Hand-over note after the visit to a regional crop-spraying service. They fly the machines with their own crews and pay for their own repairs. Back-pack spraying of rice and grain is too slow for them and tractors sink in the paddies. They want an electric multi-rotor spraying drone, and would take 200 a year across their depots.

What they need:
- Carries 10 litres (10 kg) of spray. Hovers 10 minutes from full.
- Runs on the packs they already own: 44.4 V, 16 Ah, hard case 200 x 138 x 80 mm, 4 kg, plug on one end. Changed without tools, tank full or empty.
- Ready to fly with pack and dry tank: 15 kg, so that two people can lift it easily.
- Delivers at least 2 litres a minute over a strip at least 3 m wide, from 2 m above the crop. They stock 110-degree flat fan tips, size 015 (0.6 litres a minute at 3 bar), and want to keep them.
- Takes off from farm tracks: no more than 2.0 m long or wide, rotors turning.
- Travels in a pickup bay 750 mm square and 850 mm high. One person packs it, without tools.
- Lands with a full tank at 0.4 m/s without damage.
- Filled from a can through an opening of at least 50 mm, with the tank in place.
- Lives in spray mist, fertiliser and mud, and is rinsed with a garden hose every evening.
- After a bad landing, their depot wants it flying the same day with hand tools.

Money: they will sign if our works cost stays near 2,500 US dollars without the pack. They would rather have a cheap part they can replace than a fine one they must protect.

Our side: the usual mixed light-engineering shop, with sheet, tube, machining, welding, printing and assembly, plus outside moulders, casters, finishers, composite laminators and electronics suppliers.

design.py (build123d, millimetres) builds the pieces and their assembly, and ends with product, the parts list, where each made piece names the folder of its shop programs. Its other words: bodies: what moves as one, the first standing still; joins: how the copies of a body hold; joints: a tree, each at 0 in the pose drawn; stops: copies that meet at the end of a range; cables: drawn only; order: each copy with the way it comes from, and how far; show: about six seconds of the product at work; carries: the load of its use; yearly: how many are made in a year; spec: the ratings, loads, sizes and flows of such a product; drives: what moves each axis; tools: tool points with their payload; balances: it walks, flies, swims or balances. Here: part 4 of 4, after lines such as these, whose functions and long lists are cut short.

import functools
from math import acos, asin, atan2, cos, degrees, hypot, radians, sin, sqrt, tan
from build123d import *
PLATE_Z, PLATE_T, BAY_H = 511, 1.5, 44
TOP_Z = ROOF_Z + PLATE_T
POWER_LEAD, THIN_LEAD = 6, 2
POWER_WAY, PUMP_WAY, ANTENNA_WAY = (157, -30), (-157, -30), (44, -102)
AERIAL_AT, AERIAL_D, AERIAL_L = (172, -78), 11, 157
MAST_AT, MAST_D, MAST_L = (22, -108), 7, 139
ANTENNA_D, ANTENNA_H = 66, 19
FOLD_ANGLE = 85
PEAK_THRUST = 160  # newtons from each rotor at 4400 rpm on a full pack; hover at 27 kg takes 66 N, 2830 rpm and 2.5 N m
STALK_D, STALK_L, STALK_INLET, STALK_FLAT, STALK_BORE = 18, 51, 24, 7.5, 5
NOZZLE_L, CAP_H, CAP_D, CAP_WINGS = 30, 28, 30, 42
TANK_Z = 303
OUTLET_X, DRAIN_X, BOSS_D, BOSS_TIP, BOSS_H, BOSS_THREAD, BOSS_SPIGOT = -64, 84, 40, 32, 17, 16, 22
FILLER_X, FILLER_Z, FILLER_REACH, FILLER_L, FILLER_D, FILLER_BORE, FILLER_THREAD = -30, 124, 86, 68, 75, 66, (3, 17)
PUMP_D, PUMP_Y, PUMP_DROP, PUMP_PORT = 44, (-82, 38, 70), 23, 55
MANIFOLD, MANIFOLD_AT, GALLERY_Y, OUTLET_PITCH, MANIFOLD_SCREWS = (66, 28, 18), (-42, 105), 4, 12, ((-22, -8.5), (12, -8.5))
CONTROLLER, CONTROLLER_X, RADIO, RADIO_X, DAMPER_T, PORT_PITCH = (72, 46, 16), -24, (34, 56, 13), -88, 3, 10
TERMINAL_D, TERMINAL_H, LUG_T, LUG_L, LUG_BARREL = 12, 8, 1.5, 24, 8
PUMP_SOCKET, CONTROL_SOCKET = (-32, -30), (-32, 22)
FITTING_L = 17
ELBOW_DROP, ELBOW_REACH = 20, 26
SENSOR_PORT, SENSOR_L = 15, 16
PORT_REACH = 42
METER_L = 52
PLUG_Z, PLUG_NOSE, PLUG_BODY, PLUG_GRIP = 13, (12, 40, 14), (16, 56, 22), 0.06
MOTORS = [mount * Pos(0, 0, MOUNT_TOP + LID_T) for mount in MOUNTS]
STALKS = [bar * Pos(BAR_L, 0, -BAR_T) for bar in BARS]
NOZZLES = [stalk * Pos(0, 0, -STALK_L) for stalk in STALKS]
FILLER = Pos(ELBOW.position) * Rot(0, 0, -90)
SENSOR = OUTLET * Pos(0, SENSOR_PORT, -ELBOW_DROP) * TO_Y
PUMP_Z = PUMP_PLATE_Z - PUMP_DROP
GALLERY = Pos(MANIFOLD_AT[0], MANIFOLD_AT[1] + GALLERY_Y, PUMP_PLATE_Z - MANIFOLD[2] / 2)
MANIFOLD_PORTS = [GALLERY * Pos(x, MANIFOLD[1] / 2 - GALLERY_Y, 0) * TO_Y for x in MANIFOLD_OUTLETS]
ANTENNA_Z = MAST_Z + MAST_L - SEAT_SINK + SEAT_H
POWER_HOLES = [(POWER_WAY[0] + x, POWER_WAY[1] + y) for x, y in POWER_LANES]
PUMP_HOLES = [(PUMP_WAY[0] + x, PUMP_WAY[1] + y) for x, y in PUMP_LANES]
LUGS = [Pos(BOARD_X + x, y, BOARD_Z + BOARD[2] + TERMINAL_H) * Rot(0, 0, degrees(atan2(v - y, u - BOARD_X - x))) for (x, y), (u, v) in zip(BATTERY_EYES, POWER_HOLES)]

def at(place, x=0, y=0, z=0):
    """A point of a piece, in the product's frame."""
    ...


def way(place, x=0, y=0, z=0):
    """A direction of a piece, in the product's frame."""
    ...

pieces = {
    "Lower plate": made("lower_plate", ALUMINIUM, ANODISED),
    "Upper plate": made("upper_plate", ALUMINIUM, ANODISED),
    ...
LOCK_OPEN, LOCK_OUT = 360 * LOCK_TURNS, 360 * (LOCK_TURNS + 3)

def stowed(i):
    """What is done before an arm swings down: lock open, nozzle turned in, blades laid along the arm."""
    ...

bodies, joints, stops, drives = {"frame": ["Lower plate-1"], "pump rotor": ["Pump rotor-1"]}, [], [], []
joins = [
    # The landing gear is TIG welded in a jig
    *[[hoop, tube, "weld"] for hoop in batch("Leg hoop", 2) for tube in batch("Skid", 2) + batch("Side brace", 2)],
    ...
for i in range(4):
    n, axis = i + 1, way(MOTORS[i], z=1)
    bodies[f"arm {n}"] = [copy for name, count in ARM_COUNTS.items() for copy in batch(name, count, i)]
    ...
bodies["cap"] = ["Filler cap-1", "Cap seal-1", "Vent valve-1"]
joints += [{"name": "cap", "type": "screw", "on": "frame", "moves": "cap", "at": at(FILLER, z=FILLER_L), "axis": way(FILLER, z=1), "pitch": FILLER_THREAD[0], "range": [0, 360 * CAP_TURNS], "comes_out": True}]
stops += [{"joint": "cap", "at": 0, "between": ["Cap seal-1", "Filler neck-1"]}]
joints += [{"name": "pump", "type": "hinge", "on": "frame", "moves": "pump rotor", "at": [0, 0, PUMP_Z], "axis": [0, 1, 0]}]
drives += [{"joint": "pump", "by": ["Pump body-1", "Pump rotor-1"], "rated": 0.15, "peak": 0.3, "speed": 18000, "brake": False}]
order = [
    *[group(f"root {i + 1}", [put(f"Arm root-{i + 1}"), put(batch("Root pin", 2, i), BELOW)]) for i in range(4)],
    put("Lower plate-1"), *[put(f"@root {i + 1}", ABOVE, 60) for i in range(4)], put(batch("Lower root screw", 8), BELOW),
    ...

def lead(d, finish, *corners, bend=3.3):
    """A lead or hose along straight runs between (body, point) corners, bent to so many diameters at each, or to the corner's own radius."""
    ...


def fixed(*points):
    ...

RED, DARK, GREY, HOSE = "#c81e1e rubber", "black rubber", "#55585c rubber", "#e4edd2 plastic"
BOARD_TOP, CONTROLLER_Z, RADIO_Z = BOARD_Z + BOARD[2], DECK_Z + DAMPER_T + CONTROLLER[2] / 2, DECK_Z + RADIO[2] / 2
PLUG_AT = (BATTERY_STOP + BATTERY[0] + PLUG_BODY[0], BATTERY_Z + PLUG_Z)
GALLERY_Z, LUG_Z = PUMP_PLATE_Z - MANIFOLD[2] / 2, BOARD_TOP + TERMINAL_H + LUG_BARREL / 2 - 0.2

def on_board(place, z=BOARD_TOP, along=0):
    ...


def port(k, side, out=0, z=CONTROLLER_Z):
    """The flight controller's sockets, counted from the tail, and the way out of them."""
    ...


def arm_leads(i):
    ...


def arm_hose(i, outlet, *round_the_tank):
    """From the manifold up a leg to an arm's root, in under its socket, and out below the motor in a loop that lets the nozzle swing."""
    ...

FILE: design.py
# Supply rails
#   44.4 V, 76 A in hover, 285 A for seconds: the fused pack (320 A), by the anti-spark plug (the only hard isolation) and two 8 AWG leads with ring lugs to the terminals J1 of the power board
#   44.4 V, 4 x 19 A, 71 A peak (6 N m at 4400 rpm, 88% efficient): XT90 sockets J2 to J5, two 12 AWG leads to each 80 A speed controller, three phase leads on to its motor
#   44.4 V, 1.5 A: fuse F1 (3 A) and socket J6, pump lead to the pump's own driver
#   5 V, 3 A: fuse F2, U1 and socket J7 to the flight controller, which feeds radio, satellite receiver, flow meter and level switch
# Signals, all at the flight controller
#   throttle to each speed controller (a grey lead in each arm) and to the pump; the motors have no encoder and no brake
#   pack voltage from J7; flow meter and level switch by their leads; satellite receiver by the mast lead; radio and its aerial
# Stops
#   link lost: the rotors keep running; the pump stops, the craft hovers for 3 s, then flies home and lands. With no satellite fix it lands where it is
#   low pack or dry outlet: the pump stops, and the craft flies home and lands
#   flight fence: at its edge the pump stops, and the craft brakes and hovers. Without a fence it won't arm; its limits are 4 m/s and 5 m above take-off
#   disarm: cuts all throttles, and is taken only on the ground; in the air only the pilot's guarded emergency switch, held for 2 s, cuts them
# Each conduit is sealed round its leads at the root's end. The small plugs on the signal, pump, controller and phase leads are not drawn
cables = [
    *[lead(POWER_LEAD, colour, *fixed((PLUG_AT[0] - 8, side * PLUG_BODY[1] / 2, PLUG_AT[1]), (PLUG_AT[0] - 4, side * 63, PLUG_AT[1]), bow, (*hole, turn), (*hole, LUG_Z), at(lug, LUG_L, 0, LUG_BARREL / 2 - 0.2)), bend=3.1)
      for colour, side, bow, turn, hole, lug in zip((RED, DARK), (-1, 1), ((146, -62, 462), (150, 60, 470)), (484, 474), POWER_HOLES, LUGS)],
    *[cable for i in range(4) for cable in arm_leads(i)],
    lead(2.5, GREY, *fixed(on_board(CONTROL_SOCKET), on_board(CONTROL_SOCKET, 548), port(0, 1, 16, 548), port(0, 1, 16), port(0, 1))),
    lead(2.5, GREY, *fixed(port(5, 1), port(5, 1, 20), (RADIO_X, 43, RADIO_Z), (RADIO_X, RADIO[1] / 2, RADIO_Z))),
    lead(2, DARK, *fixed((RADIO_X, -RADIO[1] / 2, RADIO_Z), (RADIO_X, -66, RADIO_Z), (142, -66, RADIO_Z), (158, -68, 538), (*AERIAL_AT, 538), (*AERIAL_AT, PLATE_Z + 9))),
    lead(3.5, DARK, *fixed((MAST_AT[0] + ANTENNA_D / 2 + 8, MAST_AT[1], ANTENNA_Z + 8), (MAST_AT[0] + 56, MAST_AT[1], ANTENNA_Z + 8), (MAST_AT[0] + 50, MAST_AT[1], ANTENNA_Z - 30), (*ANTENNA_WAY, TOP_Z + 70),
                           (*ANTENNA_WAY, 541), port(1, -1, 52, 540), port(1, -1, 26), port(1, -1))),
    *[lead(THIN_LEAD, colour, *fixed(on_board(PUMP_SOCKET, along=1.25 - 2.5 * k), on_board(PUMP_SOCKET, 543, 1.25 - 2.5 * k), (*PUMP_HOLES[k], 541), (*PUMP_HOLES[k], 490),
                             (-142, -46 - 3 * k, 365), (-118, -50 - 3 * k, 299), (-50, -62 - 3 * k, 285), (-PUMP_D / 2, -62 - 3 * k, PUMP_Z)))
      for k, colour in enumerate((RED, DARK))],
    *[lead(THIN_LEAD, GREY, *fixed(port(5 - k, -1), port(5 - k, -1, 13 + 3 * k), (-110, -36 - 3 * k, 531), (*PUMP_HOLES[k + 2], 531),
                           (*PUMP_HOLES[k + 2], 490), (-145, -30 - 3 * k, 365), *below))
      for k, below in enumerate((((-128, 72, 305), (-40, 80, 294), (15, 80, GALLERY_Z), (15, 94, GALLERY_Z)),
                                 ((-124, 20, 300), (-96, 42, 272), at(SENSOR, z=SENSOR_L + 11), at(SENSOR, z=SENSOR_L)),
                                 ((-120, -43, 297), (-56, -54, PUMP_Z), (-PUMP_D / 2, -54, PUMP_Z))))],
    lead(8, HOSE, *fixed((OUTLET_X - ELBOW_REACH, 0, TANK_Z - BOSS_H - ELBOW_DROP), (-124, 0, TANK_Z - BOSS_H - ELBOW_DROP), (-124, PUMP_PORT, PUMP_Z), (-PORT_REACH, PUMP_PORT, PUMP_Z))),
    lead(8, HOSE, *fixed((PORT_REACH, PUMP_PORT, PUMP_Z), (74, PUMP_PORT, PUMP_Z), (74, MANIFOLD_AT[1] + GALLERY_Y, GALLERY_Z), (MANIFOLD_AT[0] + MANIFOLD[0] / 2 + METER_L, MANIFOLD_AT[1] + GALLERY_Y, GALLERY_Z))),
    arm_hose(0, 3, (84, 150, 303), (122, 30, 278), (122, -50, 276), (134, -146, 320)),
    arm_hose(1, 2, (110, 166, 314)),
    arm_hose(2, 1, (-112, 166, 316)),
    arm_hose(3, 0, (-134, 156, 306), (-150, 0, 326), (-138, -146, 322)),
]

# The spray circuit between its hoses: tank to outlet, meter to manifold port, stalk to nozzle tip
flows = [
    {"of": "water", "bar": 0, "in": at(FILLER, z=FILLER_L - 5), "out": [OUTLET_X - ELBOW_REACH + 3, 0, TANK_Z - BOSS_H - ELBOW_DROP], "bore": 3},
    {"of": "water", "bar": 3.5, "in": at(GALLERY, MANIFOLD[0] / 2 + METER_L - 3), "out": at(MANIFOLD_PORTS[0], z=FITTING_L - 3), "bore": 2.5},
    {"of": "water", "bar": 3.5, "in": at(STALKS[0], 3 - STALK_FLAT - FITTING_L, 0, -STALK_INLET), "out": at(NOZZLES[0], z=-NOZZLE_L - 24), "bore": 2},
]

STOWED = {name: value + 2160 * name.startswith("rotor") for i in range(4) for name, value in stowed(i).items()}
show = [
    {"move": {**{name: value for name, value in STOWED.items() if name.startswith("rotor")}, "pump": 3600}, "seconds": 3.5, "steady": True},
    {"move": {name: value for name, value in STOWED.items() if not name.startswith("rotor")}, "seconds": 1},
    {"move": {f"fold {n}": FOLD_ANGLE for n in range(1, 5)}, "seconds": 1},
    {"move": {f"lock {n}": 0 for n in range(1, 5)}, "seconds": 0.5},
    {"move": {f"lock {n}": LOCK_OPEN for n in range(1, 5)}, "seconds": 0.5},
    {"move": {f"fold {n}": 0 for n in range(1, 5)}, "seconds": 1},
    {"move": {name: 0 for name in STOWED if not name.startswith("rotor")}, "seconds": 1},
]

product = {
    "name": "Crop spraying drone, four rotors, 10 litres",
    "yearly": 200,
    "pieces": pieces,
    "bodies": bodies,
    "joins": joins,
    "joints": joints,
    "stops": stops,
    "drives": drives,
    "tools": [{"on": "Tank-1", "at": [0, 0, TANK_Z + 79], "payload_kg": 10}],
    "balances": True,
    "cables": cables,
    "order": order,
    "show": show,
    "carries": [{"on": ["Tank-1"], "newtons": 250}],  # 10 litres at the 2.5 g that the rotors give
    "spec": {"grams": 15000, "volts": 44.4, "watts": 3400, "run_hours": 0.17, "flows": flows,
             "loads": [{"on": f"Motor plate-{i + 1}", "newtons": PEAK_THRUST, "way": way(MOTORS[i], z=1)} for i in range(4)]},
}
